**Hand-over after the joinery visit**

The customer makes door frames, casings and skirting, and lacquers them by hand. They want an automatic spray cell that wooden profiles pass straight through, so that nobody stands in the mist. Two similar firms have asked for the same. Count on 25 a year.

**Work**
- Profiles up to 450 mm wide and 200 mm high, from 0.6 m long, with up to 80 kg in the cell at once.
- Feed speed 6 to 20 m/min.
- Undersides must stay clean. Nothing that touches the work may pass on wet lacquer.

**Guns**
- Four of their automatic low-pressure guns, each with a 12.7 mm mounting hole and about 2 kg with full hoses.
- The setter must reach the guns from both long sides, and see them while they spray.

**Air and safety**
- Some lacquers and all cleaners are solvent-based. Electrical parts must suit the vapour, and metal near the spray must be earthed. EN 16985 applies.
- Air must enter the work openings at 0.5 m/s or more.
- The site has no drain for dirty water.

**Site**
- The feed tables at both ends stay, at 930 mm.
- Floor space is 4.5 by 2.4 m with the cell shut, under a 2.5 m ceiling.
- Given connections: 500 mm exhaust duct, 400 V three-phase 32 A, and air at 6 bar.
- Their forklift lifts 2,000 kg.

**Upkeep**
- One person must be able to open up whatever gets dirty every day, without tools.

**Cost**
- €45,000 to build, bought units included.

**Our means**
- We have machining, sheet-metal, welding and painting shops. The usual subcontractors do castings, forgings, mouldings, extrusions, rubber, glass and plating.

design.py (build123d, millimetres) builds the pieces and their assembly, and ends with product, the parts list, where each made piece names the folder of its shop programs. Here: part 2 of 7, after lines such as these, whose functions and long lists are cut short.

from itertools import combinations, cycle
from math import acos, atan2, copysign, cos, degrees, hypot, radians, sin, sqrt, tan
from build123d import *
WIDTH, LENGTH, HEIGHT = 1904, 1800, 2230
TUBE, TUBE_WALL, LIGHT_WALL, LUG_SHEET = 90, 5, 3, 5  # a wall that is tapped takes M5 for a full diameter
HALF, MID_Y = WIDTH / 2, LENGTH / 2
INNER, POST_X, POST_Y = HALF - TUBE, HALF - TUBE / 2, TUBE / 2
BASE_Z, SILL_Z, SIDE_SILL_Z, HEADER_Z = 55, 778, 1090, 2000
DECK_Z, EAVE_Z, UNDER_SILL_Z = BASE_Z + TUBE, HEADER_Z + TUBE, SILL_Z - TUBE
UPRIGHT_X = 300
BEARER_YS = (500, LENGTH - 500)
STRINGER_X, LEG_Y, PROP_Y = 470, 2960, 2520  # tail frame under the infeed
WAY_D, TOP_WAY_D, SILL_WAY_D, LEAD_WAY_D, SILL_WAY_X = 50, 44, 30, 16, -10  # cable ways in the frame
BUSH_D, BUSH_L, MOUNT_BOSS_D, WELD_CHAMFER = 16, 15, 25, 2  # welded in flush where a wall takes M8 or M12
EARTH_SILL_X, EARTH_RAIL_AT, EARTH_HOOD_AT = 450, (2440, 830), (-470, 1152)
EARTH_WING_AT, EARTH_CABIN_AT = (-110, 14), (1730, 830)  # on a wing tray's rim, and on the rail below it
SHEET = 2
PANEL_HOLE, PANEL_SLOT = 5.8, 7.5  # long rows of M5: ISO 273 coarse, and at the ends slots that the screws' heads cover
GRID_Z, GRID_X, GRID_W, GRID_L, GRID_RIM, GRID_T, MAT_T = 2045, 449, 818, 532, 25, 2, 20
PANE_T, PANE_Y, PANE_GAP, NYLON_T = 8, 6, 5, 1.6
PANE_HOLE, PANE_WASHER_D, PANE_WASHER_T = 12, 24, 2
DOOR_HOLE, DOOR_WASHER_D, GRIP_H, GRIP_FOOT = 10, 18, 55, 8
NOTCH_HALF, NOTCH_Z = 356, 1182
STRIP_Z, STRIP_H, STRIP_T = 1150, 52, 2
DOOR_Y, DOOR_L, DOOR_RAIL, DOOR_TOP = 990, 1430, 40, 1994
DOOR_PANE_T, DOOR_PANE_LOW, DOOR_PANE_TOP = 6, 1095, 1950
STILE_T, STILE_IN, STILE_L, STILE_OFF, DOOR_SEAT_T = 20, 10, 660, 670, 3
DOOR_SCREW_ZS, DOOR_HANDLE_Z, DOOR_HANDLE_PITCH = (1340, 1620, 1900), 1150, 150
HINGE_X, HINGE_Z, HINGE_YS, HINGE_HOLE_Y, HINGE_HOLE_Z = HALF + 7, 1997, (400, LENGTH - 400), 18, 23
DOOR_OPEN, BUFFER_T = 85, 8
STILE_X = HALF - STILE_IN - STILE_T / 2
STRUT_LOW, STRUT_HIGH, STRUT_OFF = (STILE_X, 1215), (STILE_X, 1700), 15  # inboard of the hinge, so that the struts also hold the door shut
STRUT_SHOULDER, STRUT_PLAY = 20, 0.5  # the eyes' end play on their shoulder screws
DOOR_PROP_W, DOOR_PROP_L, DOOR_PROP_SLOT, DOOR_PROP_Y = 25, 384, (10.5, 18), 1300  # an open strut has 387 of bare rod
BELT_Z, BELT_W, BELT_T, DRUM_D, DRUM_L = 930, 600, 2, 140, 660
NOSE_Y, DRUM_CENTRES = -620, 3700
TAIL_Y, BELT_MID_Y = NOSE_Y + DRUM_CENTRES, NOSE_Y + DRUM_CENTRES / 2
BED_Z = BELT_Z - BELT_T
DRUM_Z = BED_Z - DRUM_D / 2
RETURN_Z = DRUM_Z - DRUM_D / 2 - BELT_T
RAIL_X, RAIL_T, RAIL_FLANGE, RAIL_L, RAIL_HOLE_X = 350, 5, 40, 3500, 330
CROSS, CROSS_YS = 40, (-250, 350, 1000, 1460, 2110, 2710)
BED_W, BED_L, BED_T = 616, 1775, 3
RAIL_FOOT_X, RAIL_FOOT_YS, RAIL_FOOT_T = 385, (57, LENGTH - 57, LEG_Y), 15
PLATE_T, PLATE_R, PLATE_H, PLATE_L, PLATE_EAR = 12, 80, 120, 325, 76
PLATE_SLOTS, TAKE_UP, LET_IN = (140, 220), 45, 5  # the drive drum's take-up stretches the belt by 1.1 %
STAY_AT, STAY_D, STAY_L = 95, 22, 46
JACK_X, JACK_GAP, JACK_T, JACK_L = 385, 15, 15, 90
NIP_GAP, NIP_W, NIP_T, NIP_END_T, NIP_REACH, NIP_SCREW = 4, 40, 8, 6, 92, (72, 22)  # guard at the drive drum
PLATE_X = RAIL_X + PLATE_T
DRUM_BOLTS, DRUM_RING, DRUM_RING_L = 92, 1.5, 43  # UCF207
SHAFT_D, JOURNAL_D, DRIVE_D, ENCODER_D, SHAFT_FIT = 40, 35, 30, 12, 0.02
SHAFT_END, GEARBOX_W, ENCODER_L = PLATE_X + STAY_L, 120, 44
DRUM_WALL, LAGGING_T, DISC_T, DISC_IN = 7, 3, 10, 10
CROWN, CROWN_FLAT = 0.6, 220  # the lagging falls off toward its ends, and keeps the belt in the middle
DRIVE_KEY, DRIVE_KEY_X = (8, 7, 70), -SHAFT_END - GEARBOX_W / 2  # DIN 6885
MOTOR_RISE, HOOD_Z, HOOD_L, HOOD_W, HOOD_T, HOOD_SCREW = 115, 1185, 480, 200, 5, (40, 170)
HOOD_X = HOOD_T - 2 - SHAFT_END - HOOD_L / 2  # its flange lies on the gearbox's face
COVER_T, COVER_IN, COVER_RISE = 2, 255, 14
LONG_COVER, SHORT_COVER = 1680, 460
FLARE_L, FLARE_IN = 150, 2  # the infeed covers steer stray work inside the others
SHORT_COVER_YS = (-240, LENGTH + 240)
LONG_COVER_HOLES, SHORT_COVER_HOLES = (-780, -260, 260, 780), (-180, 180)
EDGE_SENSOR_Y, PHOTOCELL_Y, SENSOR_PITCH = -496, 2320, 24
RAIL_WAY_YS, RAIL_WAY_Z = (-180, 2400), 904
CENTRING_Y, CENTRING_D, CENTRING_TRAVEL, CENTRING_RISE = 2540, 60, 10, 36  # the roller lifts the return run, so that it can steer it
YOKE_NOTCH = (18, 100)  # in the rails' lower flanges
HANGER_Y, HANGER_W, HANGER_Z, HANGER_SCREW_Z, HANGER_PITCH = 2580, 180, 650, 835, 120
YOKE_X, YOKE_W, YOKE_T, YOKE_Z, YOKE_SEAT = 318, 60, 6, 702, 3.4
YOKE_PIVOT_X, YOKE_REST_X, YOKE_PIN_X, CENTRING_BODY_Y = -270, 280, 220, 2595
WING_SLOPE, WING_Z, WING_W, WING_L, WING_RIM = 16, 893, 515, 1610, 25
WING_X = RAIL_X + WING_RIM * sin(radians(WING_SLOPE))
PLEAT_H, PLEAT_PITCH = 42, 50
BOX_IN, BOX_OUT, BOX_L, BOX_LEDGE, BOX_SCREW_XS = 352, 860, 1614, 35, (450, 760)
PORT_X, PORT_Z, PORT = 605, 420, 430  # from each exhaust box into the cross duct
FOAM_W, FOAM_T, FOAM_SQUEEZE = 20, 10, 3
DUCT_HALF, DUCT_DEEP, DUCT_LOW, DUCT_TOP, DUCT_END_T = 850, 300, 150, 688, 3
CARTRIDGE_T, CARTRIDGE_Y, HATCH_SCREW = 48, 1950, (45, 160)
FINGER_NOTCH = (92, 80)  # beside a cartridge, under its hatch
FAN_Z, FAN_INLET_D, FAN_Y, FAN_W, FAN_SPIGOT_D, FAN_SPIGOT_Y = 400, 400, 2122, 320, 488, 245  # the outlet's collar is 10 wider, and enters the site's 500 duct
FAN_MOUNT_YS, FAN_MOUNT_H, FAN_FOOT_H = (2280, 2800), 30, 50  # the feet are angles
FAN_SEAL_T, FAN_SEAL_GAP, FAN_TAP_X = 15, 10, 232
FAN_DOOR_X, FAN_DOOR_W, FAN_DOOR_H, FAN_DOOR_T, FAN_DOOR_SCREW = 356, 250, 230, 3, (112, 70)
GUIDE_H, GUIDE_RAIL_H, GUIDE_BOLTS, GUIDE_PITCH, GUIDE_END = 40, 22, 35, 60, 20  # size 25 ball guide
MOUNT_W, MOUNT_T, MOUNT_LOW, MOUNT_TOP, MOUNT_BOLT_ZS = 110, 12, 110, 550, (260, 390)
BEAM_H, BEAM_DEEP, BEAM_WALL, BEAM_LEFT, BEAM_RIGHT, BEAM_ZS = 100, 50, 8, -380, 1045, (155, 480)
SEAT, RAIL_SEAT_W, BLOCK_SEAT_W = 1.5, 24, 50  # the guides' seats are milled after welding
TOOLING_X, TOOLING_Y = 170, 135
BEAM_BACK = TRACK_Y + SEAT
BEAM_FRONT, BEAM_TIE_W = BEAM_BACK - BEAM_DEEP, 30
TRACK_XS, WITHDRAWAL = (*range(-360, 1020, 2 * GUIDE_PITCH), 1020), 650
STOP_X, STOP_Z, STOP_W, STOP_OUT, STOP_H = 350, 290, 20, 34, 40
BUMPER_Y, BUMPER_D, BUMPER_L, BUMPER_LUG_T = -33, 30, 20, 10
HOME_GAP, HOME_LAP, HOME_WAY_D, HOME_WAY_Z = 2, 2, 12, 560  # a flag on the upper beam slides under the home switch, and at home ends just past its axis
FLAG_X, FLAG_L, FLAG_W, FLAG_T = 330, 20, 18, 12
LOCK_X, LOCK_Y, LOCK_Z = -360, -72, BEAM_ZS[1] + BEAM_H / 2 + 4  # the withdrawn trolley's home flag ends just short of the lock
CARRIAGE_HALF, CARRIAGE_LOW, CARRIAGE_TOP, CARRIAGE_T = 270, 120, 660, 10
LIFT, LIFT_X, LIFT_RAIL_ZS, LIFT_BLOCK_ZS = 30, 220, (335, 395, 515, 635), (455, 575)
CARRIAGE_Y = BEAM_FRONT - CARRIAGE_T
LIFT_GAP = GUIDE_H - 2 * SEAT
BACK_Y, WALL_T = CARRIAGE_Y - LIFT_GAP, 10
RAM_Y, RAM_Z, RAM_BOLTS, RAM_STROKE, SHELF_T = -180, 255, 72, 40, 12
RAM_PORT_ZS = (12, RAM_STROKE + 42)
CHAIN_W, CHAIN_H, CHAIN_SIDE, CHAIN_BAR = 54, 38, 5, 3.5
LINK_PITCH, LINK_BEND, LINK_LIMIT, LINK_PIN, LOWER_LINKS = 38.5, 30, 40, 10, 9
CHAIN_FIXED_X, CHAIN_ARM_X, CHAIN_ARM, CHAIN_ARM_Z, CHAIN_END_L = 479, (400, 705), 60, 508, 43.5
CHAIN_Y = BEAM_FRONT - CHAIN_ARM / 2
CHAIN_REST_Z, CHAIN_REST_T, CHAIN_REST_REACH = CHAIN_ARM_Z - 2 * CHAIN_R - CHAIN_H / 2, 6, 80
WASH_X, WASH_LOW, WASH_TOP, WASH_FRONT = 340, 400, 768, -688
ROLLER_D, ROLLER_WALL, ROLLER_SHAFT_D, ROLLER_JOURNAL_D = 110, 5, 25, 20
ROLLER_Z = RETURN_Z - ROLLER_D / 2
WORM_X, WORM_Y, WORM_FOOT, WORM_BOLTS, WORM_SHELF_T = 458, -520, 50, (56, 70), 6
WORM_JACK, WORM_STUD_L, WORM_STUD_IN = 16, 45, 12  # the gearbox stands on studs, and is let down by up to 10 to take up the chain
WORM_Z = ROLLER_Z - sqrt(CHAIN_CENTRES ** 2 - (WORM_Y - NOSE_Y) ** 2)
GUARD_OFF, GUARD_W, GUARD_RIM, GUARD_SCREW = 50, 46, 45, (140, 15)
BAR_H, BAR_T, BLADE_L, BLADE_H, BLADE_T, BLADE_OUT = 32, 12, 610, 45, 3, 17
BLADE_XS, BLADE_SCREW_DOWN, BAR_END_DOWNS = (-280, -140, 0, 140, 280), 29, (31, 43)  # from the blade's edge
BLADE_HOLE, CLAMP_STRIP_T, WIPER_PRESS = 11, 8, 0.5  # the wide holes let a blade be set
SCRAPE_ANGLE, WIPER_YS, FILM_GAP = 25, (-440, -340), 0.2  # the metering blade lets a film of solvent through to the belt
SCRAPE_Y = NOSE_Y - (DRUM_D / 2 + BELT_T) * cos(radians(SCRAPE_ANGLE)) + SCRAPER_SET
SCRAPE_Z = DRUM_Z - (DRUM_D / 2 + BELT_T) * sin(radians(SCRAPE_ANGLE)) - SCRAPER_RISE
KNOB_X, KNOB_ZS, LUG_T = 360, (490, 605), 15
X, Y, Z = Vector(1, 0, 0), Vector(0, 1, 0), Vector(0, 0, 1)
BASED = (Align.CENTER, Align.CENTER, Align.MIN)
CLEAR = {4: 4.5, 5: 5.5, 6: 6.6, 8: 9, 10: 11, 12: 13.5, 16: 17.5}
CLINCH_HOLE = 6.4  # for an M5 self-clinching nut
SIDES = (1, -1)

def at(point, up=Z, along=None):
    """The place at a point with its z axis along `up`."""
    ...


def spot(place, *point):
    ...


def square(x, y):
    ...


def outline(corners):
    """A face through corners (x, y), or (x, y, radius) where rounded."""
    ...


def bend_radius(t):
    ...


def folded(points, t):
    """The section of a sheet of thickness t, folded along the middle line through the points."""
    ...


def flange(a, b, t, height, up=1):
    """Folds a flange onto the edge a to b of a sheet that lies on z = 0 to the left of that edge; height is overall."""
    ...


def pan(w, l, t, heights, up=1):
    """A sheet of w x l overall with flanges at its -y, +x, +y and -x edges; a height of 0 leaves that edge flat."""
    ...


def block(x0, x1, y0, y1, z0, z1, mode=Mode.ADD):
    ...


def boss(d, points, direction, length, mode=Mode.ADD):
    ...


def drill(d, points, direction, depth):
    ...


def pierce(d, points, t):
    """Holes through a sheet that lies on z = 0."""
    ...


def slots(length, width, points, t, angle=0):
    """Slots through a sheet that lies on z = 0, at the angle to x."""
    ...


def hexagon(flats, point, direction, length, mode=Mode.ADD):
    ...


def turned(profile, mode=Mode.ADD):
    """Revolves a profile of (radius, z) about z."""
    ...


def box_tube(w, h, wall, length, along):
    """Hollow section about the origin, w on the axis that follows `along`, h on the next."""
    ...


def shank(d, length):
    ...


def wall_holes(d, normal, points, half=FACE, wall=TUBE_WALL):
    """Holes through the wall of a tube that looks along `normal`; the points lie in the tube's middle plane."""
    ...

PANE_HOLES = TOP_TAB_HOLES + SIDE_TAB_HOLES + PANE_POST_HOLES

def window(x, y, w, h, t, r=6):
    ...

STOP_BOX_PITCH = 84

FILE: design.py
def ceiling_mat():
    with BuildPart() as mat:
        Box(GRID_W - 8, GRID_L - 8, MAT_T, align=BASED)
    return mat.part


# ======== Glazing and doors

def end_pane():
    with BuildPart() as pane:
        x, low, top = INNER - PANE_GAP, SILL_Z + PANE_GAP - NOTCH_Z, HEADER_Z - PANE_GAP - NOTCH_Z
        extrude(outline([(-x, low), (-NOTCH_HALF, low), (-NOTCH_HALF, 0, 15), (NOTCH_HALF, 0, 15), (NOTCH_HALF, low), (x, low), (x, top), (-x, top)]), PANE_T, dir=Z)
        pierce(PANE_HOLE, [(x, z - NOTCH_Z) for x, z in PANE_HOLES], PANE_T)
    return pane.part


def warning_strip():
    with BuildPart() as strip:
        Box(2 * NOTCH_HALF, STRIP_H, STRIP_T, align=BASED)
    return strip.part


DOOR_RAIL_Z = DOOR_TOP - DOOR_RAIL / 2
STILE_MID = DOOR_TOP - DOOR_RAIL - STILE_L / 2
DOOR_PANE_X, DOOR_PANE_MID = STILE_X + STILE_T / 2 + DOOR_SEAT_T, (DOOR_PANE_LOW + DOOR_PANE_TOP) / 2


def make_door_rail():
    with BuildPart() as tube:
        box_tube(DOOR_RAIL, DOOR_RAIL, TUBE_WALL, DOOR_L, Y)
        wall_holes(5, X, [(0, y - DOOR_Y + s * HINGE_HOLE_Y, 0) for y in HINGE_YS for s in SIDES], DOOR_RAIL / 2)
    return tube.part


def make_door_stile():
    with BuildPart() as bar:
        Box(STILE_T, DOOR_RAIL, STILE_L)
        drill(6, [(STILE_T / 2, 0, z - STILE_MID) for z in DOOR_SCREW_ZS], -X, STILE_T)
        drill(8, [(0, DOOR_RAIL / 2, STRUT_HIGH[1] - STILE_MID)], -Y, 18)  # for the strut
    return bar.part


def door_pane():
    with BuildPart() as pane:
        Box(DOOR_L, DOOR_PANE_TOP - DOOR_PANE_LOW, DOOR_PANE_T, align=BASED)
        pierce(DOOR_HOLE, [(s * STILE_OFF, z - DOOR_PANE_MID) for s in SIDES for z in DOOR_SCREW_ZS], DOOR_PANE_T)
        pierce(DOOR_HOLE, [(s * DOOR_HANDLE_PITCH / 2, DOOR_HANDLE_Z - DOOR_PANE_MID) for s in SIDES], DOOR_PANE_T)
    return pane.part


def bridge(height):
    x, under = DOOR_HANDLE_PITCH / 2, height - 12
    extrude(Plane.XZ * outline([(-x - 9, 0), (-x + 9, 0), (-x + 9, under, 6), (x - 9, under, 6), (x - 9, 0), (x + 9, 0), (x + 9, height, 14), (-x - 9, height, 14)]), 9, both=True)
    return [(s * x, 0) for s in SIDES]


def door_handle():
    with BuildPart() as handle:
        pierce(6, bridge(38), 14)
    return handle.part


def door_grip():  # inside the pane, to pull the open door down
    with BuildPart() as grip:
        feet = bridge(GRIP_H)
        pierce(CLEAR[6], feet, GRIP_FOOT)
        drill(12, [(x, y, GRIP_FOOT) for x, y in feet], Z, GRIP_H)
    return grip.part


def hinge_leaf(up):
    """One leaf of a butt hinge about the y axis. The upper one holds the pin; the nose of the lower one meets it when the door is open."""
    with BuildPart() as leaf:
        back = HALF - HINGE_X
        block(back, back + 4, -30, 30, up * 7, up * 36)
        for y0, y1 in ((-30, -12), (12, 30)) if up > 0 else ((-11.9, 11.9),):
            block(back + 1, back + 4, y0, y1, 0, up * 8)
            boss(12, [(0, y0, 0)], Y, y1 - y0)
        if up < 0:
            with Locations(Rot(0, DOOR_OPEN, 0) * Pos(back + 7.5, 0, 0)):
                Box(7, 23.8, 18, align=BASED)
        boss(6 if up > 0 else 6.1, [(0, -30, 0)], Y, 60, Mode.ADD if up > 0 else Mode.SUBTRACT)
        drill(CLEAR[5], [(back, s * HINGE_HOLE_Y, up * HINGE_HOLE_Z) for s in SIDES], X, 4)
    return leaf.part


def door_point(x, z, angle):
    """Where a point of the right door lies when the door is opened by the angle."""
    p = Vector(x - HINGE_X, z - HINGE_Z).rotate(Axis.Z, angle)
    return HINGE_X + p.X, HINGE_Z + p.Y


STRUT_L = (Vector(STRUT_HIGH) - Vector(STRUT_LOW)).length
STRUT_STROKE = (Vector(door_point(*STRUT_HIGH, DOOR_OPEN)) - Vector(STRUT_LOW)).length - STRUT_L + 0.1  # the struts run out as the hinges' noses meet
STRUT_BODY = 400


def strut_eye(side):
    boss(18, [(0, side * (STRUT_OFF - STRUT_PLAY / 2), 0)], Y * -side, STRUT_SHOULDER - STRUT_PLAY)
    drill(10.05, [(0, -STRUT_OFF, 0)], Y, 2 * STRUT_OFF)


def strut_body():
    """Gas spring's tube, hanging from its eye at the origin."""
    with BuildPart() as body:
        turned([(0, -6), (4.5, -6), (4.5, -22), (11, -26), (11, -STRUT_BODY), (5.05, -STRUT_BODY), (5.05, -52 - STRUT_STROKE), (9.05, -52 - STRUT_STROKE), (9.05, -38), (0, -38)])
        strut_eye(-1)
    return body.part


def strut_rod():
    with BuildPart() as rod:
        turned([(0, 6), (5, 6), (5, STRUT_L - 52), (9, STRUT_L - 52), (9, STRUT_L - 42), (0, STRUT_L - 42)])
        strut_eye(1)
    return rod.part


def make_door_prop():  # hangs over the bare rod of an open door's strut; it lies on the sill when the door is shut
    with BuildPart() as bar:
        (slot, deep), w, end = DOOR_PROP_SLOT, DOOR_PROP_W / 2, DOOR_PROP_L / 2
        block(-w, w, -end, end, 0, DOOR_PROP_W)
        block(-slot / 2, slot / 2, -end, end, 0, deep, Mode.SUBTRACT)
    return bar.part


def buffer():
    with BuildPart() as pad:
        Box(36, 30, BUFFER_T, align=BASED)
    return pad.part


SWITCH_TIP = LUG_SHEET + BUFFER_T - 2  # 2 short of the shut door's stile


def door_switch():
    with BuildPart() as switch:
        turned([(0, SWITCH_TIP), (6, SWITCH_TIP), (6, -14), (4, -18), (0, -18)])
    return switch.part


# ======== Exhaust: two boxes under the wings, a cross duct with cartridges, and the fan

def wing_z(x):
    """Height of the wings' underside."""
    return WING_Z + (x - WING_X) * tan(radians(WING_SLOPE))


def ledge(x):
    return x - BOX_IN, wing_z(x) - SHEET / 2 / cos(radians(WING_SLOPE)) - DECK_Z


def make_box_wrap():  # floor and outer wall
    with BuildPart() as sheet:
        x = BOX_OUT - SHEET / 2
        extrude(Plane.XZ * folded([(0, SHEET / 2), (x - BOX_IN, SHEET / 2), ledge(x), ledge(x - BOX_LEDGE)], SHEET), BOX_L / 2, both=True)
        pierce(CLEAR[5], [(x - BOX_IN, y - MID_Y) for x in BOX_SCREW_XS for y in BEARER_YS], SHEET)
    return sheet.part


def make_box_wall():
    with BuildPart() as sheet:
        x = BOX_IN + SHEET / 2
        extrude(Plane.XZ * folded([(SHEET / 2, SHEET), ledge(x), ledge(x + BOX_LEDGE)], SHEET), BOX_L / 2, both=True)
    return sheet.part


def box_end():
    w = BOX_OUT - BOX_IN
    extrude(outline([(0, 0), (w, 0), (w, wing_z(BOX_OUT) - DECK_Z), (0, wing_z(BOX_IN) - DECK_Z)]), SHEET, dir=Z)


def make_box_front():
    with BuildPart() as sheet:
        box_end()
    return sheet.part


def make_box_rear():
    with BuildPart() as sheet:
        box_end()
        window(PORT_X - BOX_IN, PORT_Z - DECK_Z, PORT, PORT, SHEET, 20)
    return sheet.part


BOX_REAR_Y = MID_Y + BOX_L / 2 + SHEET


def make_port_collar():  # four of these lead from the rear panel to a box, and their flanges squeeze its seal
    with BuildPart() as sheet:
        y, z = (PORT + SHEET) / 2, LENGTH - BOX_REAR_Y - FOAM_T + FOAM_SQUEEZE - SHEET / 2
        extrude(Plane.YZ.offset(-PORT / 2) * folded([(y, 0), (y, z), (PORT / 2 + FOAM_W, z)], SHEET), PORT + FOAM_W, dir=X)
    return sheet.part


def port_seal():
    with BuildPart() as seal:
        Box(PORT + 2 * FOAM_W, PORT + 2 * FOAM_W, FOAM_T, align=BASED)
        Box(PORT, PORT, FOAM_T, align=BASED, mode=Mode.SUBTRACT)
    return seal.part


def make_wing_tray():
    with BuildPart() as tray:
        pan(WING_W, WING_L, SHEET, [WING_RIM] * 4)
        with BuildSketch(), GridLocations(162, 157, 3, 10):
            RectangleRounded(150, 145, 8)
        extrude(amount=SHEET, mode=Mode.SUBTRACT)
        for e in SIDES:
            drill(CLINCH_HOLE, [(EARTH_WING_AT[0], e * WING_L / 2, EARTH_WING_AT[1])], Y * -e, SHEET)
    return tray.part


def pleated_filter():
    with BuildPart() as card:
        count = 2 * int((WING_L - 10) / PLEAT_PITCH)
        crest = [((k - count / 2) * PLEAT_PITCH / 2, (PLEAT_H - 3) * (k % 2)) for k in range(count + 1)]
        extrude(Plane.YZ * outline(crest + [(y, z + 3) for y, z in crest[::-1]]), WING_W / 2 - 5, both=True)
    return card.part


DUCT_Y, DUCT_Z, DUCT_H = LENGTH + SHEET, (DUCT_LOW + DUCT_TOP) / 2, DUCT_TOP - DUCT_LOW
FLOW_SWITCH_AT = (600, 2040)


def make_cross_duct():
    with BuildPart() as duct:
        z, y = (DUCT_H - SHEET) / 2, DUCT_DEEP - SHEET / 2
        extrude(Plane.YZ * folded([(0, z), (y, z), (y, -z), (0, -z)], SHEET), DUCT_HALF, both=True)
        drill(FAN_INLET_D, [(0, DUCT_DEEP, FAN_Z - DUCT_Z)], -Y, SHEET)
        x, y = FLOW_SWITCH_AT[0], FLOW_SWITCH_AT[1] - DUCT_Y
        drill(CLINCH_HOLE, [(x + s * STOP_BOX_PITCH / 2, y, DUCT_H / 2) for s in SIDES], -Z, SHEET)
        drill(7, [(x, y, DUCT_H / 2)], -Z, SHEET)
    return duct.part


CARTRIDGE_H = DUCT_H - 4 * SHEET - 0.5
HATCH_HOLES = square(*HATCH_SCREW)


def make_duct_end():
    with BuildPart() as plate:
        block(DUCT_Y - CARTRIDGE_Y, DUCT_Y + DUCT_DEEP - CARTRIDGE_Y, -DUCT_H / 2, DUCT_H / 2, 0, DUCT_END_T)
        window(0, 0, CARTRIDGE_T + 6, CARTRIDGE_H + 2, DUCT_END_T, 1)
        window(0, 0, *FINGER_NOTCH, DUCT_END_T, 12)
        pierce(CLINCH_HOLE, HATCH_HOLES, DUCT_END_T)
    return plate.part


def make_cartridge_guide():
    with BuildPart() as channel:
        y = CARTRIDGE_T / 2 + 3
        extrude(Plane.YZ * folded([(-y, 20), (-y, 1), (y, 1), (y, 20)], SHEET), DUCT_HALF - 1, both=True)
    return channel.part


def make_hatch():
    with BuildPart() as plate:
        with BuildSketch():
            RectangleRounded(2 * HATCH_SCREW[0] + 30, DUCT_H, 6)
        extrude(amount=SHEET)
        pierce(CLEAR[5], HATCH_HOLES, SHEET)
    return plate.part


def cartridge():
    with BuildPart() as cell:
        length = DUCT_HALF + DUCT_END_T - 0.5
        block(0, length, -CARTRIDGE_T / 2, CARTRIDGE_T / 2, 0, CARTRIDGE_H)
        for s in SIDES:
            block(20, length - 20, s * (CARTRIDGE_T / 2 - 6), s * CARTRIDGE_T / 2, 20, CARTRIDGE_H - 20, Mode.SUBTRACT)
    return cell.part


def scroll(inset):
    """Section of the fan's casing, seen along its axis from the inlet."""
    spiral = [Vector(250 + 120 * k / 14 - inset, 0).rotate(Axis.Z, 135 + 315 * k / 14) for k in range(15)]
    with BuildSketch() as face:
        with BuildLine():
            Spline(*spiral)
            Line(spiral[-1], spiral[0])
        make_face()
        with Locations((-260, 258)):
            Rectangle(520, 222 - 2 * inset)
    return face.sketch


FAN_DOOR_THREADS = [(FAN_DOOR_X, FAN_W / 2 + y, z) for y, z in square(*FAN_DOOR_SCREW)]


def fan_casing():
    """Scroll with inlet, throat tap, cleaning hatch, drain, outlet cone, pedestal and feet; its axis is y, from the scroll's front. The site's duct leads from its spigot to the outside."""
    with BuildPart() as casing:
        foot = DECK_Z + FAN_MOUNT_H - FAN_Z
        for y in FAN_MOUNT_YS:
            block(-STRINGER_X - 30, STRINGER_X + 30, y - FAN_Y - 30, y - FAN_Y + 30, foot, foot + 8)
            block(-STRINGER_X - 30, STRINGER_X + 30, y - FAN_Y - 30, y - FAN_Y - 22, foot, foot + FAN_FOOT_H)
        extrude(Plane.XZ * scroll(0), FAN_W, dir=Y)
        boss(FAN_INLET_D + 2 * FOAM_W, [(0, 0, 0)], -Y, FAN_Y - DUCT_Y - DUCT_DEEP - FAN_SEAL_GAP)
        boss(6, [(FAN_TAP_X, -5, 0)], -X, 20)
        block(280, FAN_DOOR_X, (FAN_W - FAN_DOOR_W) / 2, (FAN_W + FAN_DOOR_W) / 2, -FAN_DOOR_H / 2, FAN_DOOR_H / 2)
        hexagon(22, (0, FAN_W / 4, -295), -Z, 20)
        block(-140, 140, FAN_W, FAN_MOUNT_YS[1] - FAN_Y + 30, foot + 8, -132)
        extrude(Pos(0, 3, 0) * (Plane.XZ * scroll(3)), FAN_W - 6, dir=Y, mode=Mode.SUBTRACT)
        for inset, mode in ((0, Mode.ADD), (3, Mode.SUBTRACT)):
            with BuildSketch(Plane.YZ.offset(-520)), Locations((FAN_W / 2, 258)):
                RectangleRounded(FAN_W + 2 - 3 * inset, 224 - 3 * inset, 2)
            with BuildSketch(Plane.YZ.offset(-820)), Locations((FAN_SPIGOT_Y, 120)):
                RectangleRounded(FAN_SPIGOT_D - 2 * inset, FAN_SPIGOT_D - 2 * inset, FAN_SPIGOT_D / 2 - inset - 2)
            loft(mode=mode, ruled=True)
            boss(FAN_SPIGOT_D + 10 - 4 * inset, [(-880, FAN_SPIGOT_Y, 120)], X, 68 - 2 * inset, mode)
        drill(FAN_INLET_D, [(0, 3, 0)], -Y, 40)
        drill(3, [(FAN_TAP_X, -5, 0)], -X, 40)
        block(250, FAN_DOOR_X, (FAN_W - FAN_DOOR_W) / 2 + 25, (FAN_W + FAN_DOOR_W) / 2 - 25, 25 - FAN_DOOR_H / 2, FAN_DOOR_H / 2 - 25, Mode.SUBTRACT)
        drill(8, FAN_DOOR_THREADS, -X, 16)
        drill(44, [(0, FAN_W, 0)], -Y, 3)
        drill(CLEAR[8], [(s * STRINGER_X, y - FAN_Y, foot) for s in SIDES for y in FAN_MOUNT_YS], Z, 8)
    return casing.part


def fan_door():
    with BuildPart() as plate:
        Box(FAN_DOOR_W, FAN_DOOR_H, FAN_DOOR_T, align=BASED)
        pierce(CLEAR[8], square(*FAN_DOOR_SCREW), FAN_DOOR_T)
    return plate.part


def finned_motor(d, length, cowl):
    """Motor frame with fins and fan cowl, standing on z = 0."""
    with BuildSketch() as section:
        Circle(0.43 * d)
        with PolarLocations(0.44 * d, 24):
            Rectangle(0.11 * d, 0.025 * d)
    extrude(section.sketch, length)
    turned([(0, length), (d / 2, length), (d / 2, length + 0.8 * cowl), (0.4 * d, length + cowl), (0, length + cowl)])


def fan_motor():
    with BuildPart() as motor:
        finned_motor(258, 280, 110)
        block(-108, 108, -132, -100, 40, 240)
        block(-175, -100, -55, 55, 60, 170)
        drill(38.1, [(0, 0, 0)], Z, 200)
        drill(60.1, [(0, 0, 39.9)], Z, 120.2)
    return motor.part


def fan_impeller():
    with BuildPart() as wheel:
        back = FAN_W + 10
        turned([(0, 199), (19, 199), (19, 160), (30, 160), (30, 40), (19, 40), (19, -30), (45, -30), (45, -45), (225, -45), (225, -49), (45, -49), (45, -90), (0, -90)])
        turned([(190, 20 - back), (225, 20 - back), (225, 24 - back), (190, 24 - back)])
        with Locations((0, 0, 22 - back)), PolarLocations(203, 18):
            Box(44, 3, back - 69, rotation=(0, 0, -30), align=BASED)
    return wheel.part


def rubber_mount():
    with BuildPart() as mount:
        Cylinder(20, FAN_MOUNT_H, align=BASED)
        shank(8, 20)
        drill(8, [(0, 0, FAN_MOUNT_H)], -Z, 10)
    return mount.part


# ======== Conveyor

RAIL_H = BED_Z - SILL_Z
COVER_YS = [MID_Y + y for y in LONG_COVER_HOLES] + [c + y for c in SHORT_COVER_YS for y in SHORT_COVER_HOLES]
DRUM_ENDS = ((NOSE_Y, 1), (TAIL_Y, -1))  # each drum, and the way from it to the cabin
PLATE_BOLT_YS = [y + e * u for y, e in DRUM_ENDS for u in PLATE_SLOTS]
HANGER_SCREW_YS = [HANGER_Y + s * HANGER_PITCH / 2 for s in SIDES]


def rail(side, sensors):
    t, z, tip = RAIL_T / 2, (RAIL_H - RAIL_T) / 2, -side * RAIL_FLANGE
    extrude(Plane.XZ * folded([(tip, -z), (-side * t, -z), (-side * t, z), (tip, z)], RAIL_T), RAIL_L / 2, both=True)
    web = lambda ys, height: [(0, y - BELT_MID_Y, height - SILL_Z - RAIL_H / 2) for y in ys]
    drill(CLEAR[12], web(PLATE_BOLT_YS, DRUM_Z), X * -side, RAIL_T)
    drill(BUSH_D, web(HANGER_SCREW_YS, HANGER_SCREW_Z), X * -side, RAIL_T)
    drill(LEAD_WAY_D, web(RAIL_WAY_YS, RAIL_WAY_Z), X * -side, RAIL_T)  # sensor leads
    tops = COVER_YS + [y + s * SENSOR_PITCH / 2 for y in sensors for s in SIDES]
    drill(5, [(side * (RAIL_HOLE_X - RAIL_X), y - BELT_MID_Y, RAIL_H / 2) for y in tops], -Z, RAIL_T)
    drill(5, web(EARTH_CABIN_AT[:1], EARTH_CABIN_AT[1]), X * -side, RAIL_T)
    deep, long, y = *YOKE_NOTCH, CENTRING_Y - BELT_MID_Y
    block(tip, tip + side * deep, y - long / 2, y + long / 2, -RAIL_H / 2, 0, Mode.SUBTRACT)


def make_right_rail():
    with BuildPart() as channel:
        rail(1, [PHOTOCELL_Y])
        drill(5, [(0, EARTH_RAIL_AT[0] - BELT_MID_Y, EARTH_RAIL_AT[1] - SILL_Z - RAIL_H / 2)], -X, RAIL_T)
    return channel.part


def make_left_rail():
    with BuildPart() as channel:
        rail(-1, [PHOTOCELL_Y, EDGE_SENSOR_Y])
    return channel.part


def make_cross_tube():
    with BuildPart() as tube:
        box_tube(CROSS, CROSS, LIGHT_WALL, 2 * (RAIL_X - RAIL_T), X)
    return tube.part


def make_slider_bed():
    with BuildPart() as bed:
        pan(BED_W, BED_L, BED_T, [0, CROSS, 0, CROSS], -1)
    return bed.part


def make_rail_foot():
    with BuildPart() as plate:
        root = RAIL_X - RAIL_FOOT_X
        extrude(outline([(root, -25), (22, -25, 8), (22, 25, 8), (root, 25)]), RAIL_FOOT_T, dir=Z)
        pierce(CLEAR[8], [(0, 0)], RAIL_FOOT_T)
    return plate.part


def make_jack_lug():
    with BuildPart() as plate:
        root = RAIL_X - JACK_X
        extrude(outline([(root, -22), (20, -22, 8), (20, 22, 8), (root, 22)]), JACK_T, dir=Z)
        pierce(12, [(0, 0)], JACK_T)
    return plate.part


DRUM_BOLT_HOLES = square(DRUM_BOLTS / 2, DRUM_BOLTS / 2)
NIP_HOLES = [(NIP_SCREW[0], s * NIP_SCREW[1]) for s in SIDES]


def make_drum_plate():
    with BuildPart() as plate:
        edge = PLATE_L - PLATE_T - bend_radius(PLATE_T)
        with BuildSketch():
            Circle(PLATE_R)
            Rectangle(edge, PLATE_H, align=(Align.MIN, Align.CENTER))
            with Locations(*[(u + (TAKE_UP - LET_IN) / 2, 0) for u in PLATE_SLOTS]):
                SlotCenterToCenter(TAKE_UP + LET_IN, CLEAR[12], mode=Mode.SUBTRACT)
        extrude(amount=PLATE_T)
        flange((edge, -PLATE_H / 2), (edge, PLATE_H / 2), PLATE_T, PLATE_EAR)
        pierce(SHAFT_D + 4, [(0, 0)], PLATE_T)
        pierce(12, DRUM_BOLT_HOLES + [(STAY_AT, 0)], PLATE_T)
        pierce(CLEAR[6], NIP_HOLES, PLATE_T)
    return plate.part


def bearing_seat(ring_d, race_d):
    drill(ring_d + 0.1, [(0, 0, 0)], Z, 60)
    drill(race_d + 0.1, [(0, 0, 7.95)], Z, 14.1)


def bearing_ring(bore, ring_d, race_d, start, length):
    """The turning insert of a flange bearing, with the thread for its set screw."""
    with BuildPart() as ring:
        boss(ring_d, [(0, 0, start)], Z, length)
        boss(race_d, [(0, 0, 8)], Z, 14)
        drill(bore, [(0, 0, 0)], Z, 60)
        drill(6, [(0, 0, start + length - 4.5)], Y, ring_d)
    return ring.part


def drum_bearing():  # UCF207
    with BuildPart() as housing:
        with BuildSketch():
            RectangleRounded(117, 117, 12.5)
        extrude(amount=16)
        turned([(0, 16), (48, 16), (44, 34), (0, 34)])
        bearing_seat(47, 62)
        pierce(14, DRUM_BOLT_HOLES, 16)
        boss(8, [(0, 44, 25)], Y, 12)
    return housing.part


def shell(d, wall):
    turned([(d / 2 - wall, -DRUM_L / 2), (d / 2 - 1, -DRUM_L / 2), (d / 2, 1 - DRUM_L / 2), (d / 2, DRUM_L / 2 - 1), (d / 2 - 1, DRUM_L / 2), (d / 2 - wall, DRUM_L / 2)])


def disc(bore, shaft):
    Cylinder(bore / 2 - 0.2, DISC_T, align=BASED)
    pierce(shaft + 0.4, [(0, 0)], DISC_T)
    pierce(11, [(0, (bore + shaft) / 4)], DISC_T)  # vent for welding


def make_nose_shell():
    with BuildPart() as tube:
        shell(DRUM_D, DRUM_WALL)
    return tube.part


def make_drive_shell():
    with BuildPart() as tube:
        shell(DRUM_D - 2 * LAGGING_T, DRUM_WALL - LAGGING_T)
    return tube.part


def make_drum_disc():
    with BuildPart() as plate:
        disc(DRUM_D - 2 * DRUM_WALL, SHAFT_D)
    return plate.part


def lagging():
    with BuildPart() as sleeve:
        r, end = DRUM_D / 2, DRUM_L / 2 - 2
        half = [(r, CROWN_FLAT / 2), (r - CROWN, end), (r - LAGGING_T + 0.02, end)]
        turned(half + [(x, -z) for x, z in half[::-1]])
    return sleeve.part


def stepped(d, ends):
    """A shaft of d along z; each end is a list of steps (from, diameter) and its length from the middle."""
    profile = []
    for s, (steps, end) in zip((-1, 1), ends):
        half, before = [], d
        for start, size in steps:
            half += [(before / 2, s * (start - 1)), (before / 2 - 1, s * start), (size / 2, s * start)]
            before = size
        half += [(before / 2, s * (end - 1)), (before / 2 - 1, s * end), (0, s * end)]
        profile += half[::s]
    turned(profile)


def keyseat(d, key, z):
    w, h, length = key
    with BuildSketch() as slot:
        SlotOverall(length, w)
    extrude(at((d / 2 - h / 2 - 0.5, 0, z), X, Z) * slot.sketch, h, dir=X, mode=Mode.SUBTRACT)


DRUM_JOURNAL = (PLATE_X + DRUM_RING, JOURNAL_D - SHAFT_FIT)
PLAIN_END = ([DRUM_JOURNAL], SHAFT_END)
NOSE_ENDS = [PLAIN_END, ([DRUM_JOURNAL, (SHAFT_END, ENCODER_D - SHAFT_FIT)], SHAFT_END + ENCODER_L)]
DRIVE_ENDS, DRIVE_THREAD = [([DRUM_JOURNAL, (SHAFT_END, DRIVE_D - SHAFT_FIT)], SHAFT_END + GEARBOX_W - 1), PLAIN_END], (10, 22)


def make_nose_shaft():
    with BuildPart() as shaft:
        stepped(SHAFT_D, NOSE_ENDS)
    return shaft.part


def make_drive_shaft():
    with BuildPart() as shaft:
        stepped(SHAFT_D, DRIVE_ENDS)
        keyseat(DRIVE_D, DRIVE_KEY, DRIVE_KEY_X)
        drill(DRIVE_THREAD[0], [(0, 0, -DRIVE_ENDS[0][1])], Z, DRIVE_THREAD[1])
    return shaft.part


CENTRING_Z = RETURN_Z + CENTRING_RISE - CENTRING_D / 2


def belt_loop(t):
    """The belt's course at t from its inner face: round the nose drum, under the wipers' back-up, over the centring roller, round the drive drum."""
    wheels = [(NOSE_Y, DRUM_Z, DRUM_D / 2 + t), (WIPER_YS[1] + CROSS / 2, RETURN_Z + BELT_T - t, 0), (CENTRING_Y, CENTRING_Z, t - BELT_T - CENTRING_D / 2), (TAIL_Y, DRUM_Z, DRUM_D / 2 + t)]
    wheels = [(Vector(y - BELT_MID_Y, z - DRUM_Z), r) for y, z, r in wheels]
    runs = []
    for (a, ra), (b, rb) in zip(wheels, wheels[1:] + wheels[:1]):
        out = (b - a).normalized().rotate(Axis.Z, -degrees(acos((ra - rb) / (b - a).length)))
        runs.append((a + out * ra, b + out * rb))
    with BuildSketch() as face:
        with BuildLine():
            for (start, end), (leaves, _) in zip(runs, runs[1:] + runs[:1]):
                Line(start, end)
                if end != leaves:
                    TangentArc(end, leaves, tangent=end - start)
        make_face()
    return face.sketch


def belt():
    with BuildPart() as band:
        extrude(Plane.YZ * belt_loop(BELT_T), BELT_W / 2, both=True)
        extrude(Plane.YZ * belt_loop(0), BELT_W / 2, both=True, mode=Mode.SUBTRACT)
    return band.part


# ---- Guard at the drive drum: it is screwed to the drum plates, and follows the take-up. Sketches have x toward the cabin.

NIP_HALF, NIP_R = RAIL_X - NIP_END_T, DRUM_D / 2 + BELT_T + NIP_GAP + SHEET
RETURN_SLOPE = degrees(atan2(CENTRING_RISE, TAIL_Y - CENTRING_Y))


def guard_edge(r):
    """Three sides of an octagon, under and behind the drum."""
    corner = r * tan(radians(22.5))
    return [(NIP_REACH, -r), (-corner, -r), (-r, -corner), (-r, 0)]


def make_drum_guard():
    with BuildPart() as sheet:
        extrude(folded(guard_edge(NIP_R - SHEET / 2), SHEET), NIP_HALF, both=True)
    return sheet.part

def make_drum_guard_end():  # it passes under the tips of the bearing's screws
    with BuildPart() as plate:
        inside, top = DRUM_BOLTS / 2 + 10, NIP_SCREW[1] + 12
        extrude(outline([*guard_edge(NIP_R + 0.5), (-inside, 0), (-inside, -inside, 3), (inside, -inside, 3), (inside, top, 6), (NIP_REACH, top, 6)]), NIP_END_T, dir=Z)
        pierce(6, NIP_HOLES, NIP_END_T)
        pierce(STAY_D - 4, [(STAY_AT, 0)], NIP_END_T)  # clears the tip of the stay's screw
    return plate.part


def make_nip_plate():  # fills the wedge between return run and drum
    with BuildPart() as bar:
        low = NIP_GAP - DRUM_D / 2
        tip = sqrt((DRUM_D / 2 + NIP_GAP) ** 2 - (low + NIP_T) ** 2)
        block(tip, tip + NIP_W, low, low + NIP_T, -NIP_HALF, NIP_HALF)
    return bar.part


def bush_blank(d, length):
    turned([(0, 0), (d / 2 - 0.5, 0), (d / 2, 0.5), (d / 2, length - 0.5), (d / 2 - 0.5, length), (0, length)])


def make_stay():
    with BuildPart() as bush:
        bush_blank(STAY_D, STAY_L)
        pierce(CLEAR[12], [(0, 0)], STAY_L)
    return bush.part


def belt_gearbox():
    """Parallel-shaft reducer: hollow shaft along z from its inboard face, x toward the cabin, y up."""
    with BuildPart() as case:
        extrude(Pos(0, 0, 2) * outline([(-76, -76, 60), (76, -76, 60), (76, 200, 30), (-76, 200, 30)]), GEARBOX_W - 4, dir=Z)
        extrude(outline([(60, -20), (STAY_AT + 18, -20, 12), (STAY_AT + 18, 20, 12), (60, 20)]), 12, dir=Z)
        pierce(CLEAR[12], [(STAY_AT, 0)], 12)
        drill(45.1, [(0, 0, 0)], Z, GEARBOX_W)
        drill(60.1, [(0, 0, 19.95)], Z, GEARBOX_W - 39.9)
        drill(8, [(s * HOOD_SCREW[0], HOOD_SCREW[1], 2) for s in SIDES], Z, 16)
    return case.part


def belt_motor():
    with BuildPart() as motor:
        finned_motor(158, 175, 75)
        Cylinder(80, 14, align=BASED)
        block(60, 118, -45, 45, 30, 120)
    return motor.part


def hollow_shaft():
    with BuildPart() as shaft:
        boss(45, [(0, 0, 0)], Z, GEARBOX_W)
        boss(60, [(0, 0, 20)], Z, GEARBOX_W - 40)
        pierce(DRIVE_D, [(0, 0)], GEARBOX_W)
        block(0, DRIVE_D / 2 + 3.3, -DRIVE_KEY[0] / 2, DRIVE_KEY[0] / 2, 0, GEARBOX_W, Mode.SUBTRACT)
    return shaft.part


def make_motor_hood():
    with BuildPart() as hood:
        drop = HOOD_Z - DRUM_Z - HOOD_SCREW[1]
        pan(HOOD_L, HOOD_W, HOOD_T, [50, drop + 25, 50, 115], -1)
        drill(CLEAR[8], [(HOOD_L / 2, s * HOOD_SCREW[0], HOOD_T - drop) for s in SIDES], -X, HOOD_T)
        drill(5, [(EARTH_HOOD_AT[0] - HOOD_X, -HOOD_W / 2, EARTH_HOOD_AT[1] - HOOD_Z + HOOD_T)], Y, HOOD_T)
    return hood.part


def stay_arm():
    extrude(outline([(0, -13), (STAY_AT + 13, -13, 10), (STAY_AT + 13, 13, 10), (0, 13)]), 2, dir=Z)
    pierce(CLEAR[12], [(STAY_AT, 0)], 2)


def encoder_body():
    with BuildPart() as body:
        stay_arm()
        turned([(0, 0), (29, 0), (29, ENCODER_L - 11), (27, ENCODER_L - 9), (0, ENCODER_L - 9)])
        boss(12, [(0, 27, 16)], Y, 10)
        drill(20.1, [(0, 0, 0)], Z, ENCODER_L + 2)
        drill(26.1, [(0, 0, 9.95)], Z, 10.1)
    return body.part


def encoder_hub():
    with BuildPart() as hub:
        boss(20, [(0, 0, 0)], Z, ENCODER_L)
        boss(26, [(0, 0, 10)], Z, 10)
        boss(24, [(0, 0, ENCODER_L - 8)], Z, 8)
        pierce(ENCODER_D, [(0, 0)], ENCODER_L)
        drill(5, [(0, 0, ENCODER_L - 4)], Y, 12)
    return hub.part


def sensor_box():
    with BuildPart() as box:
        extrude(Pos(0, 0, 2) * outline([(20, -26, 5), (76, -26, 5), (76, 26, 5), (20, 26, 5)]), 36, dir=Z)
        extrude(outline([(40, -13), (STAY_AT + 13, -13, 10), (STAY_AT + 13, 13, 10), (40, 13)]), 2, dir=Z)
        pierce(CLEAR[12], [(STAY_AT, 0)], 2)
        boss(12, [(34, -26, 22), (62, -26, 22)], -Y, 10)
    return box.part


def edge_sensor():
    with BuildPart() as sensor:
        block(-50, 14, -22, 22, 0, 24)
        block(14, 38, -22, 22, 8, 24)
        pierce(CLEAR[5], [(0, s * SENSOR_PITCH / 2) for s in SIDES], 24)
    return sensor.part


def photocell():
    with BuildPart() as sensor:
        block(-16, 20, -22, 22, 0, 24)
        boss(10, [(-16, 0, 8)], -X, 2)
        pierce(CLEAR[5], [(0, s * SENSOR_PITCH / 2) for s in SIDES], 24)
    return sensor.part


COVER_STEP = RAIL_X - RAIL_FLANGE + 5 - RAIL_HOLE_X


def edge_cover(length, holes, reach=COVER_IN):
    t, step = COVER_T / 2, COVER_STEP
    extrude(Plane.XZ * folded([(RAIL_X - RAIL_HOLE_X, t), (step, t), (step, COVER_RISE + t), (reach - RAIL_HOLE_X, COVER_RISE + t)], COVER_T), length / 2, both=True)
    pierce(CLEAR[5], [(0, y) for y in holes], COVER_T)


def make_long_edge_cover():
    with BuildPart() as strip:
        edge_cover(LONG_COVER, LONG_COVER_HOLES[1:-1])
        slots(PANEL_SLOT, PANEL_HOLE, [(0, LONG_COVER_HOLES[0]), (0, LONG_COVER_HOLES[-1])], COVER_T, 90)
    return strip.part


def make_short_edge_cover():
    with BuildPart() as strip:
        edge_cover(SHORT_COVER, SHORT_COVER_HOLES)
    return strip.part


def infeed_cover(end):
    """Its lip is cut back on a slant toward the end where the work arrives."""
    edge_cover(SHORT_COVER, SHORT_COVER_HOLES, COVER_IN - FLARE_IN)
    lip, y = COVER_IN - FLARE_IN - RAIL_HOLE_X, end * SHORT_COVER / 2
    extrude(outline([(lip, y - end * FLARE_L), (COVER_STEP - 3 * COVER_T, y), (lip, y)]), 2 * COVER_RISE, dir=Z, mode=Mode.SUBTRACT)


def make_right_infeed_cover():
    with BuildPart() as strip:
        infeed_cover(1)
    return strip.part


def make_left_infeed_cover():
    with BuildPart() as strip:
        infeed_cover(-1)
    return strip.part


# ---- Belt centring: a roller under the return run, swung by an air cylinder

CENTRING_BOLTS = [(s * 16, y) for s in SIDES for y in (12, 52)]
YOKE_POST_D, YOKE_POST_L, YOKE_POST_THREAD = 30, YOKE_Z - HANGER_Z, 21


def make_centring_hanger():
    with BuildPart() as hanger:
        rise = HANGER_SCREW_Z - HANGER_Z + RAIL_T
        pan(2 * (RAIL_X + RAIL_T), HANGER_W, RAIL_T, [0, rise + 20, 0, rise + 20])
        for s in SIDES:
            drill(CLEAR[8], [(s * RAIL_X, y - HANGER_Y, rise) for y in HANGER_SCREW_YS], X * s, RAIL_T)
        pierce(CLEAR[8], [(x, CENTRING_Y - HANGER_Y) for x in (YOKE_PIVOT_X, YOKE_REST_X)], RAIL_T)
        pierce(CLEAR[6], [(YOKE_PIN_X + x, CENTRING_BODY_Y - HANGER_Y + y) for x, y in CENTRING_BOLTS], RAIL_T)
    return hanger.part


def make_yoke_post():
    with BuildPart() as post:
        bush_blank(YOKE_POST_D, YOKE_POST_L)
        drill(8, [(0, 0, 0)], Z, YOKE_POST_THREAD)
        drill(8, [(0, 0, YOKE_POST_L)], -Z, YOKE_POST_THREAD)
        drill(10, [(0, 0, YOKE_POST_L)], -Z, YOKE_SEAT)
    return post.part


def make_yoke():
    with BuildPart() as yoke:
        rise = CENTRING_Z - YOKE_Z
        pan(2 * YOKE_X, YOKE_W, YOKE_T, [0, rise + 15, 0, rise + 15])
        for s in SIDES:
            drill(CLEAR[8], [(s * YOKE_X, 0, rise)], X * -s, YOKE_T)
        pierce(10.4, [(YOKE_PIVOT_X, 0)], YOKE_T)
        with BuildSketch():
            with Locations((YOKE_REST_X, 0)):
                SlotOverall(36, 11, rotation=90)
            with Locations((YOKE_PIN_X, 0)):
                SlotOverall(16, 10.4)
        extrude(amount=YOKE_T, mode=Mode.SUBTRACT)
    return yoke.part


def centring_axle():
    with BuildPart() as axle:
        end = YOKE_X - YOKE_T
        turned([(0, -end), (10, -end), (10, 12 - end), (14, 12 - end), (14, end - 12), (10, end - 12), (10, end), (0, end)])
        for s in SIDES:
            drill(8, [(0, 0, s * end)], Z * -s, 18)
    return axle.part


def centring_roller():
    with BuildPart() as roller:
        end, inside = BELT_W / 2 + 8, YOKE_X - YOKE_T - 11.9
        turned([(10.05, -end), (CENTRING_D / 2, -end), (CENTRING_D / 2, end), (10.05, end), (10.05, inside), (27, inside), (27, -inside), (10.05, -inside)])
    return roller.part


def centring_cylinder():
    """Compact cylinder of 32 bore, lying on z = 0 with its rod toward -y."""
    with BuildPart() as body:
        block(-24, 24, 0, 66, 0, 48)
        fillet(body.edges().filter_by(Axis.Y), 3)
        drill(12.1, [(0, 0, 28)], Y, 20)
        drill(32.1, [(0, 27 - CENTRING_TRAVEL, 28)], Y, 10 + 2 * CENTRING_TRAVEL)
        pierce(6, CENTRING_BOLTS, 11)
    return body.part


def centring_rod():
    with BuildPart() as rod:
        y = CENTRING_Y - CENTRING_BODY_Y
        boss(32, [(0, 27, 28)], Y, 10)
        boss(12, [(0, y, 28)], Y, 27 - y)
        block(-10, 10, y - 12, y + 14, 18, 46)
        boss(10, [(0, y, 46)], Z, 14)
    return rod.part


# ======== Cleaner trolley: two beams that run on ball guides, with a lift for the wash box

GUIDE_HOLES = square(GUIDE_BOLTS / 2, GUIDE_BOLTS / 2)
MOUNT_MID, BEAM_MID = (MOUNT_LOW + MOUNT_TOP) / 2, (BEAM_LEFT + BEAM_RIGHT) / 2


def guide_rail(first, last):
    """Size 25 profile rail along x on z = 0, from its first to its last hole."""
    with BuildPart() as bar:
        start, end, holes = first - GUIDE_END, last + GUIDE_END, range(round(first), round(last) + 1, GUIDE_PITCH)
        half = [(11.5, 0), (11.5, 7), (8.5, 10), (8.5, 13), (11.5, 16), (11.5, GUIDE_RAIL_H)]
        extrude(Plane.YZ.offset(start) * outline(half + [(-y, z) for y, z in half[::-1]]), end - start, dir=X)
        pierce(7, [(x, 0) for x in holes], GUIDE_RAIL_H)
        drill(11, [(x, 0, GUIDE_RAIL_H) for x in holes], -Z, 9)
    return bar.part


def guide_block():
    with BuildPart() as runner:
        half = [(24, 5.5), (11.55, 5.5), (11.55, 7.02), (8.55, 10.02), (8.55, 12.98), (11.55, 15.98), (11.55, GUIDE_RAIL_H + 0.05)]
        extrude(Plane.YZ * outline([(24, GUIDE_H)] + half + [(-y, z) for y, z in half[::-1]] + [(-24, GUIDE_H)]), 42, both=True)
        drill(6, [(x, y, GUIDE_H) for x, y in GUIDE_HOLES], -Z, 10)
    return runner.part


def make_mount_plate():
    with BuildPart() as plate:
        with BuildSketch():
            RectangleRounded(MOUNT_W, MOUNT_TOP - MOUNT_LOW, 6)
        extrude(amount=MOUNT_T)
        pierce(CLEAR[12], [(0, z - MOUNT_MID) for z in MOUNT_BOLT_ZS], MOUNT_T)
        with Locations(*[at((x, z - MOUNT_MID + y, 0), -Z) for z in BEAM_ZS for x, y in GUIDE_HOLES]):
            CounterSinkHole(CLEAR[6] / 2, 6.75, MOUNT_T, 90)
    return plate.part


def make_trolley_beam():
    with BuildPart() as tube:
        length = BEAM_RIGHT - BEAM_LEFT
        box_tube(BEAM_DEEP, BEAM_H, BEAM_WALL, length, X)
        block(-length / 2, length / 2, BEAM_DEEP / 2 - SEAT, BEAM_DEEP / 2, -RAIL_SEAT_W / 2, RAIL_SEAT_W / 2, Mode.SUBTRACT)
        wall_holes(6, Y, [(x - BEAM_MID, 0, 0) for x in TRACK_XS], BEAM_DEEP / 2, BEAM_WALL)
    return tube.part


def make_beam_tie():
    with BuildPart() as tube:
        box_tube(BEAM_TIE_W, BEAM_DEEP, LIGHT_WALL, BEAM_ZS[1] - BEAM_ZS[0] - BEAM_H, Z)
    return tube.part


def make_lock_lug():  # its knob bears on the upper beam and holds the trolley
    with BuildPart() as plate:
        root = -SHEET - MOUNT_T - LOCK_Y
        extrude(outline([(8, root), (-16, 16), (-16, -16, 8), (16, -16, 8), (16, 10), (44, root)]), CARRIAGE_T, dir=Z)
        pierce(8, [(0, 0)], CARRIAGE_T)
    return plate.part


def make_track_stop():  # on a beam tie
    with BuildPart() as stop:
        Box(STOP_W, STOP_OUT, STOP_H)
    return stop.part


def make_buffer_lug():
    with BuildPart() as plate:
        root = -SHEET - MOUNT_T - BUMPER_Y
        extrude(outline([(root, -STOP_H / 2), (root, STOP_H / 2), (-16, STOP_H / 2, 6), (-16, -STOP_H / 2, 6)]), BUMPER_LUG_T, dir=Z)
        pierce(8, [(0, 0)], BUMPER_LUG_T)
    return plate.part


def track_buffer():
    with BuildPart() as pad:
        turned([(0, 0), (BUMPER_D / 2, 0), (BUMPER_D / 2, BUMPER_L, 3), (0, BUMPER_L)])
        shank(8, BUMPER_LUG_T)
    return pad.part


FLAG_Z = BEAM_ZS[1] + BEAM_H / 2
HOME_X, HOME_Y, HOME_Z = FLAG_X - HOME_LAP, BEAM_BACK - BEAM_DEEP / 2, FLAG_Z + FLAG_T + HOME_GAP + SWITCH_TIP


def make_home_flag():
    with BuildPart() as plate:
        with BuildSketch():
            RectangleRounded(FLAG_L, FLAG_W, 4)
        extrude(amount=FLAG_T)
    return plate.part


def make_home_lug():  # it lies on the mount plate's top edge and reaches over the upper beam
    with BuildPart() as plate:
        root = -2 * SHEET - HOME_Y
        extrude(outline([(-14, root), (-14, -14, 8), (14, -14, 8), (14, root)]), LUG_SHEET, dir=Z)
        pierce(12, [(0, 0)], LUG_SHEET)
    return plate.part


CARRIAGE_MID = (CARRIAGE_LOW + CARRIAGE_TOP) / 2


def seats(t, length, width):
    """Two upright seats for the lift guides, in the top of a plate."""
    for s in SIDES:
        block(s * LIFT_X - width / 2, s * LIFT_X + width / 2, -length / 2, length / 2, t - SEAT, t, Mode.SUBTRACT)


def make_carriage_plate(milled=True):
    with BuildPart() as plate:
        with BuildSketch():
            RectangleRounded(2 * CARRIAGE_HALF, CARRIAGE_TOP - CARRIAGE_LOW, 10)
        extrude(amount=CARRIAGE_T)
        pierce(CLEAR[6], square(TOOLING_X, TOOLING_Y), CARRIAGE_T)
        if milled:
            seats(CARRIAGE_T, CARRIAGE_TOP - CARRIAGE_LOW, RAIL_SEAT_W)
            pierce(6, [(s * LIFT_X, z - CARRIAGE_MID) for s in SIDES for z in LIFT_RAIL_ZS], CARRIAGE_T)
    return plate.part


RAM_HOLES = square(RAM_BOLTS / 2, RAM_BOLTS / 2)


def make_ram_shelf():
    with BuildPart() as plate:
        root = CARRIAGE_Y - RAM_Y
        extrude(outline([(-60, root), (-55, -55, 10), (55, -55, 10), (60, root)]), SHELF_T, dir=Z)
        pierce(CLEAR[10], RAM_HOLES, SHELF_T)
    return plate.part


def make_shelf_gusset():
    with BuildPart() as plate:
        extrude(outline([(0, 0), (110, 0), (110, -15), (15, -100), (0, -100)]), CARRIAGE_T, dir=Z)
    return plate.part


def stop_ear():
    """It stands on y = 0 and reaches over the gap between carriage and wash box."""
    extrude(outline([(-25, 0), (25, 0), (16, LIFT_GAP - 4, 6), (-16, LIFT_GAP - 4, 6)]), LUG_T, dir=Z)


def make_lift_stop_lug():
    with BuildPart() as plate:
        stop_ear()
        pierce(10, [(0, LIFT_GAP / 2)], LUG_T)
    return plate.part


def make_lift_anvil():
    with BuildPart() as plate:
        stop_ear()
    return plate.part


def lift_cylinder():
    with BuildPart() as body:
        with BuildSketch():
            RectangleRounded(96, 96, 10)
        extrude(amount=54 + RAM_STROKE)
        drill(80.1, [(0, 0, 22)], Z, 14 + RAM_STROKE)
        drill(20.1, [(0, 0, 54 + RAM_STROKE)], -Z, 20)
        pierce(10, RAM_HOLES, 18)
        boss(12, [(48, 0, z) for z in RAM_PORT_ZS], X, 12)
        block(48, 56, -12, 12, 2, RAM_PORT_ZS[1] + 10)  # check valve, opened by the upper port's air
    return body.part


def lift_rod():
    with BuildPart() as rod:
        top = WASH_LOW - SHELF_T - RAM_Z
        boss(80, [(0, 0, 22 + LIFT)], Z, 14)
        boss(20, [(0, 0, 22 + LIFT)], Z, top - 22 - LIFT)
        drill(12, [(0, 0, top)], -Z, 22)
    return rod.part


CHAIN_SCREWS, ARM_SCREWS = ([(x, CHAIN_Y + s * 15) for s in SIDES] for x in (CHAIN_FIXED_X - 30, CHAIN_ARM_X[1] - 14))


def make_chain_arm():
    with BuildPart() as tube:
        box_tube(CHAIN_ARM, CHAIN_ARM, TUBE_WALL, CHAIN_ARM_X[1] - CHAIN_ARM_X[0], X)
        wall_holes(5, Z, [(x - sum(CHAIN_ARM_X) / 2, y - CHAIN_Y, 0) for x, y in ARM_SCREWS], CHAIN_ARM / 2)
    return tube.part


def make_chain_rest():
    with BuildPart() as plate:
        root, near, far = -SHEET - MOUNT_T - CHAIN_Y, -CHAIN_W / 2 - 4, CHAIN_W / 2 + 1
        x0, x1 = CARRIAGE_HALF + 8 - CHAIN_FIXED_X, UPRIGHT_X + 36 - CHAIN_FIXED_X
        extrude(outline([(x0, root), (x0, near, 20), (CHAIN_REST_REACH, near, 5), (CHAIN_REST_REACH, far), (x1, far, 4), (x1, root)]), CHAIN_REST_T, dir=Z)
        pierce(5, [(x - CHAIN_FIXED_X, y - CHAIN_Y) for x, y in CHAIN_SCREWS], CHAIN_REST_T)
    return plate.part


def link_places():
    """Each link's first pin, with x along the link, from the fixed end round the bend. The last is the moving end's."""
    places = [Pos(CHAIN_FIXED_X, CHAIN_Y, CHAIN_REST_Z + CHAIN_H / 2)]
    for bend in LINK_BENDS[1:]:
        places.append(places[-1] * Pos(LINK_PITCH, 0, 0) * Rot(0, -bend, 0))
    return places


LINK_BENDS = [0] * LOWER_LINKS + [LINK_BEND] * (180 // LINK_BEND) + [0, 0]
LINKS = link_places()


def link_cheeks(length, pivots, outer):
    """Both side plates, from x = 0 to the length. At the pivots they lap their neighbours' at half thickness."""
    r, half = CHAIN_H / 2, CHAIN_W / 2
    relief = copysign(r * tan(radians(LINK_LIMIT / 2)), length)
    far = [(length - relief, -r), (length, 0), (length - relief, r)] if length in pivots else [(length, -r), (length, r)]
    for s in SIDES:
        outside, lap, inside = ([(x, s * (half - depth), 0) for x in pivots] for depth in (0, CHAIN_SIDE / 2, CHAIN_SIDE))
        extrude(Pos(0, s * half, 0) * (Plane.XZ * outline([(relief, r), (0, 0), (relief, -r), *far])), CHAIN_SIDE, dir=Y * -s)
        inward = Y * (-s if outer else s)
        boss(CHAIN_H, outside if outer else inside, inward, CHAIN_SIDE / 2)
        drill(CHAIN_H + 0.2, lap, inward, CHAIN_SIDE)
        boss(LINK_PIN + 0.1 * outer, outside, Y * -s, CHAIN_SIDE, Mode.SUBTRACT if outer else Mode.ADD)


def chain_link(outer):
    with BuildPart() as link:
        link_cheeks(LINK_PITCH, (0, LINK_PITCH), outer)
        with Locations(*[(LINK_PITCH / 2, 0, s * (CHAIN_H - CHAIN_BAR) / 2) for s in SIDES]):
            Box(16, CHAIN_W - 2 * CHAIN_SIDE, CHAIN_BAR)
    return link.part


def fixed_chain_end():
    with BuildPart() as end:
        link_cheeks(-CHAIN_END_L, [0], False)
        block(-CHAIN_END_L, -12, -CHAIN_W / 2, CHAIN_W / 2, -CHAIN_H / 2, 3 - CHAIN_H / 2)
        drill(CLEAR[5], [(x - CHAIN_FIXED_X, y - CHAIN_Y, -CHAIN_H / 2) for x, y in CHAIN_SCREWS], Z, 3)
    return end.part


def moving_chain_end():
    """It lies the other way up, with a tongue over the end of the trolley's arm."""
    with BuildPart() as end:
        link_cheeks(CHAIN_END_L, [0], True)
        top = -CHAIN_ARM / 2
        block(CHAIN_END_L - 4, CHAIN_END_L, -CHAIN_W / 2, CHAIN_W / 2, top, CHAIN_BAR - CHAIN_H / 2)
        block(CHAIN_END_L - 4, CHAIN_END_L + 26, -CHAIN_W / 2, CHAIN_W / 2, top - 3, top)
        drill(CLEAR[5], [(CHAIN_ARM_X[1] + CHAIN_END_L - x, y - CHAIN_Y, top) for x, y in ARM_SCREWS], -Z, 3)
    return end.part


# ======== Wash box: scraper and trough, wash roller, wipers, pan and solvent tray

WASH_BACK, WASH_MID = BACK_Y - WALL_T, (WASH_LOW + WASH_TOP) / 2
# Each blade's place: its edge lies along x at the origin (the scraper's lies SCRAPER_RISE above it), the blade below it on the -y side, the bar on the +y side.
SCRAPER = Pos(0, SCRAPE_Y, SCRAPE_Z)
WIPERS = [Pos(0, y, RETURN_Z) for y in WIPER_YS] + [Pos(0, NOSE_Y + ROLLER_D / 2 + WIPER_PRESS + FILM_GAP, ROLLER_Z - BLADE_T / 2) * Rot(90, 0, 0) * Rot(0, 0, 180)]
BAR_END_HOLES = [spot(place, 0, BAR_T / 2, -down) for place in [SCRAPER, *WIPERS] for down in BAR_END_DOWNS]
WORM_SHELF_Z = WORM_Z - WORM_FOOT - WORM_JACK
CHAIN_LINE = at((0, (NOSE_Y + WORM_Y) / 2, (ROLLER_Z + WORM_Z) / 2), X, (0, WORM_Y - NOSE_Y, WORM_Z - ROLLER_Z))  # its x runs down the roller chain, its y to the rear
GUARD_HOLES = square(*GUARD_SCREW)
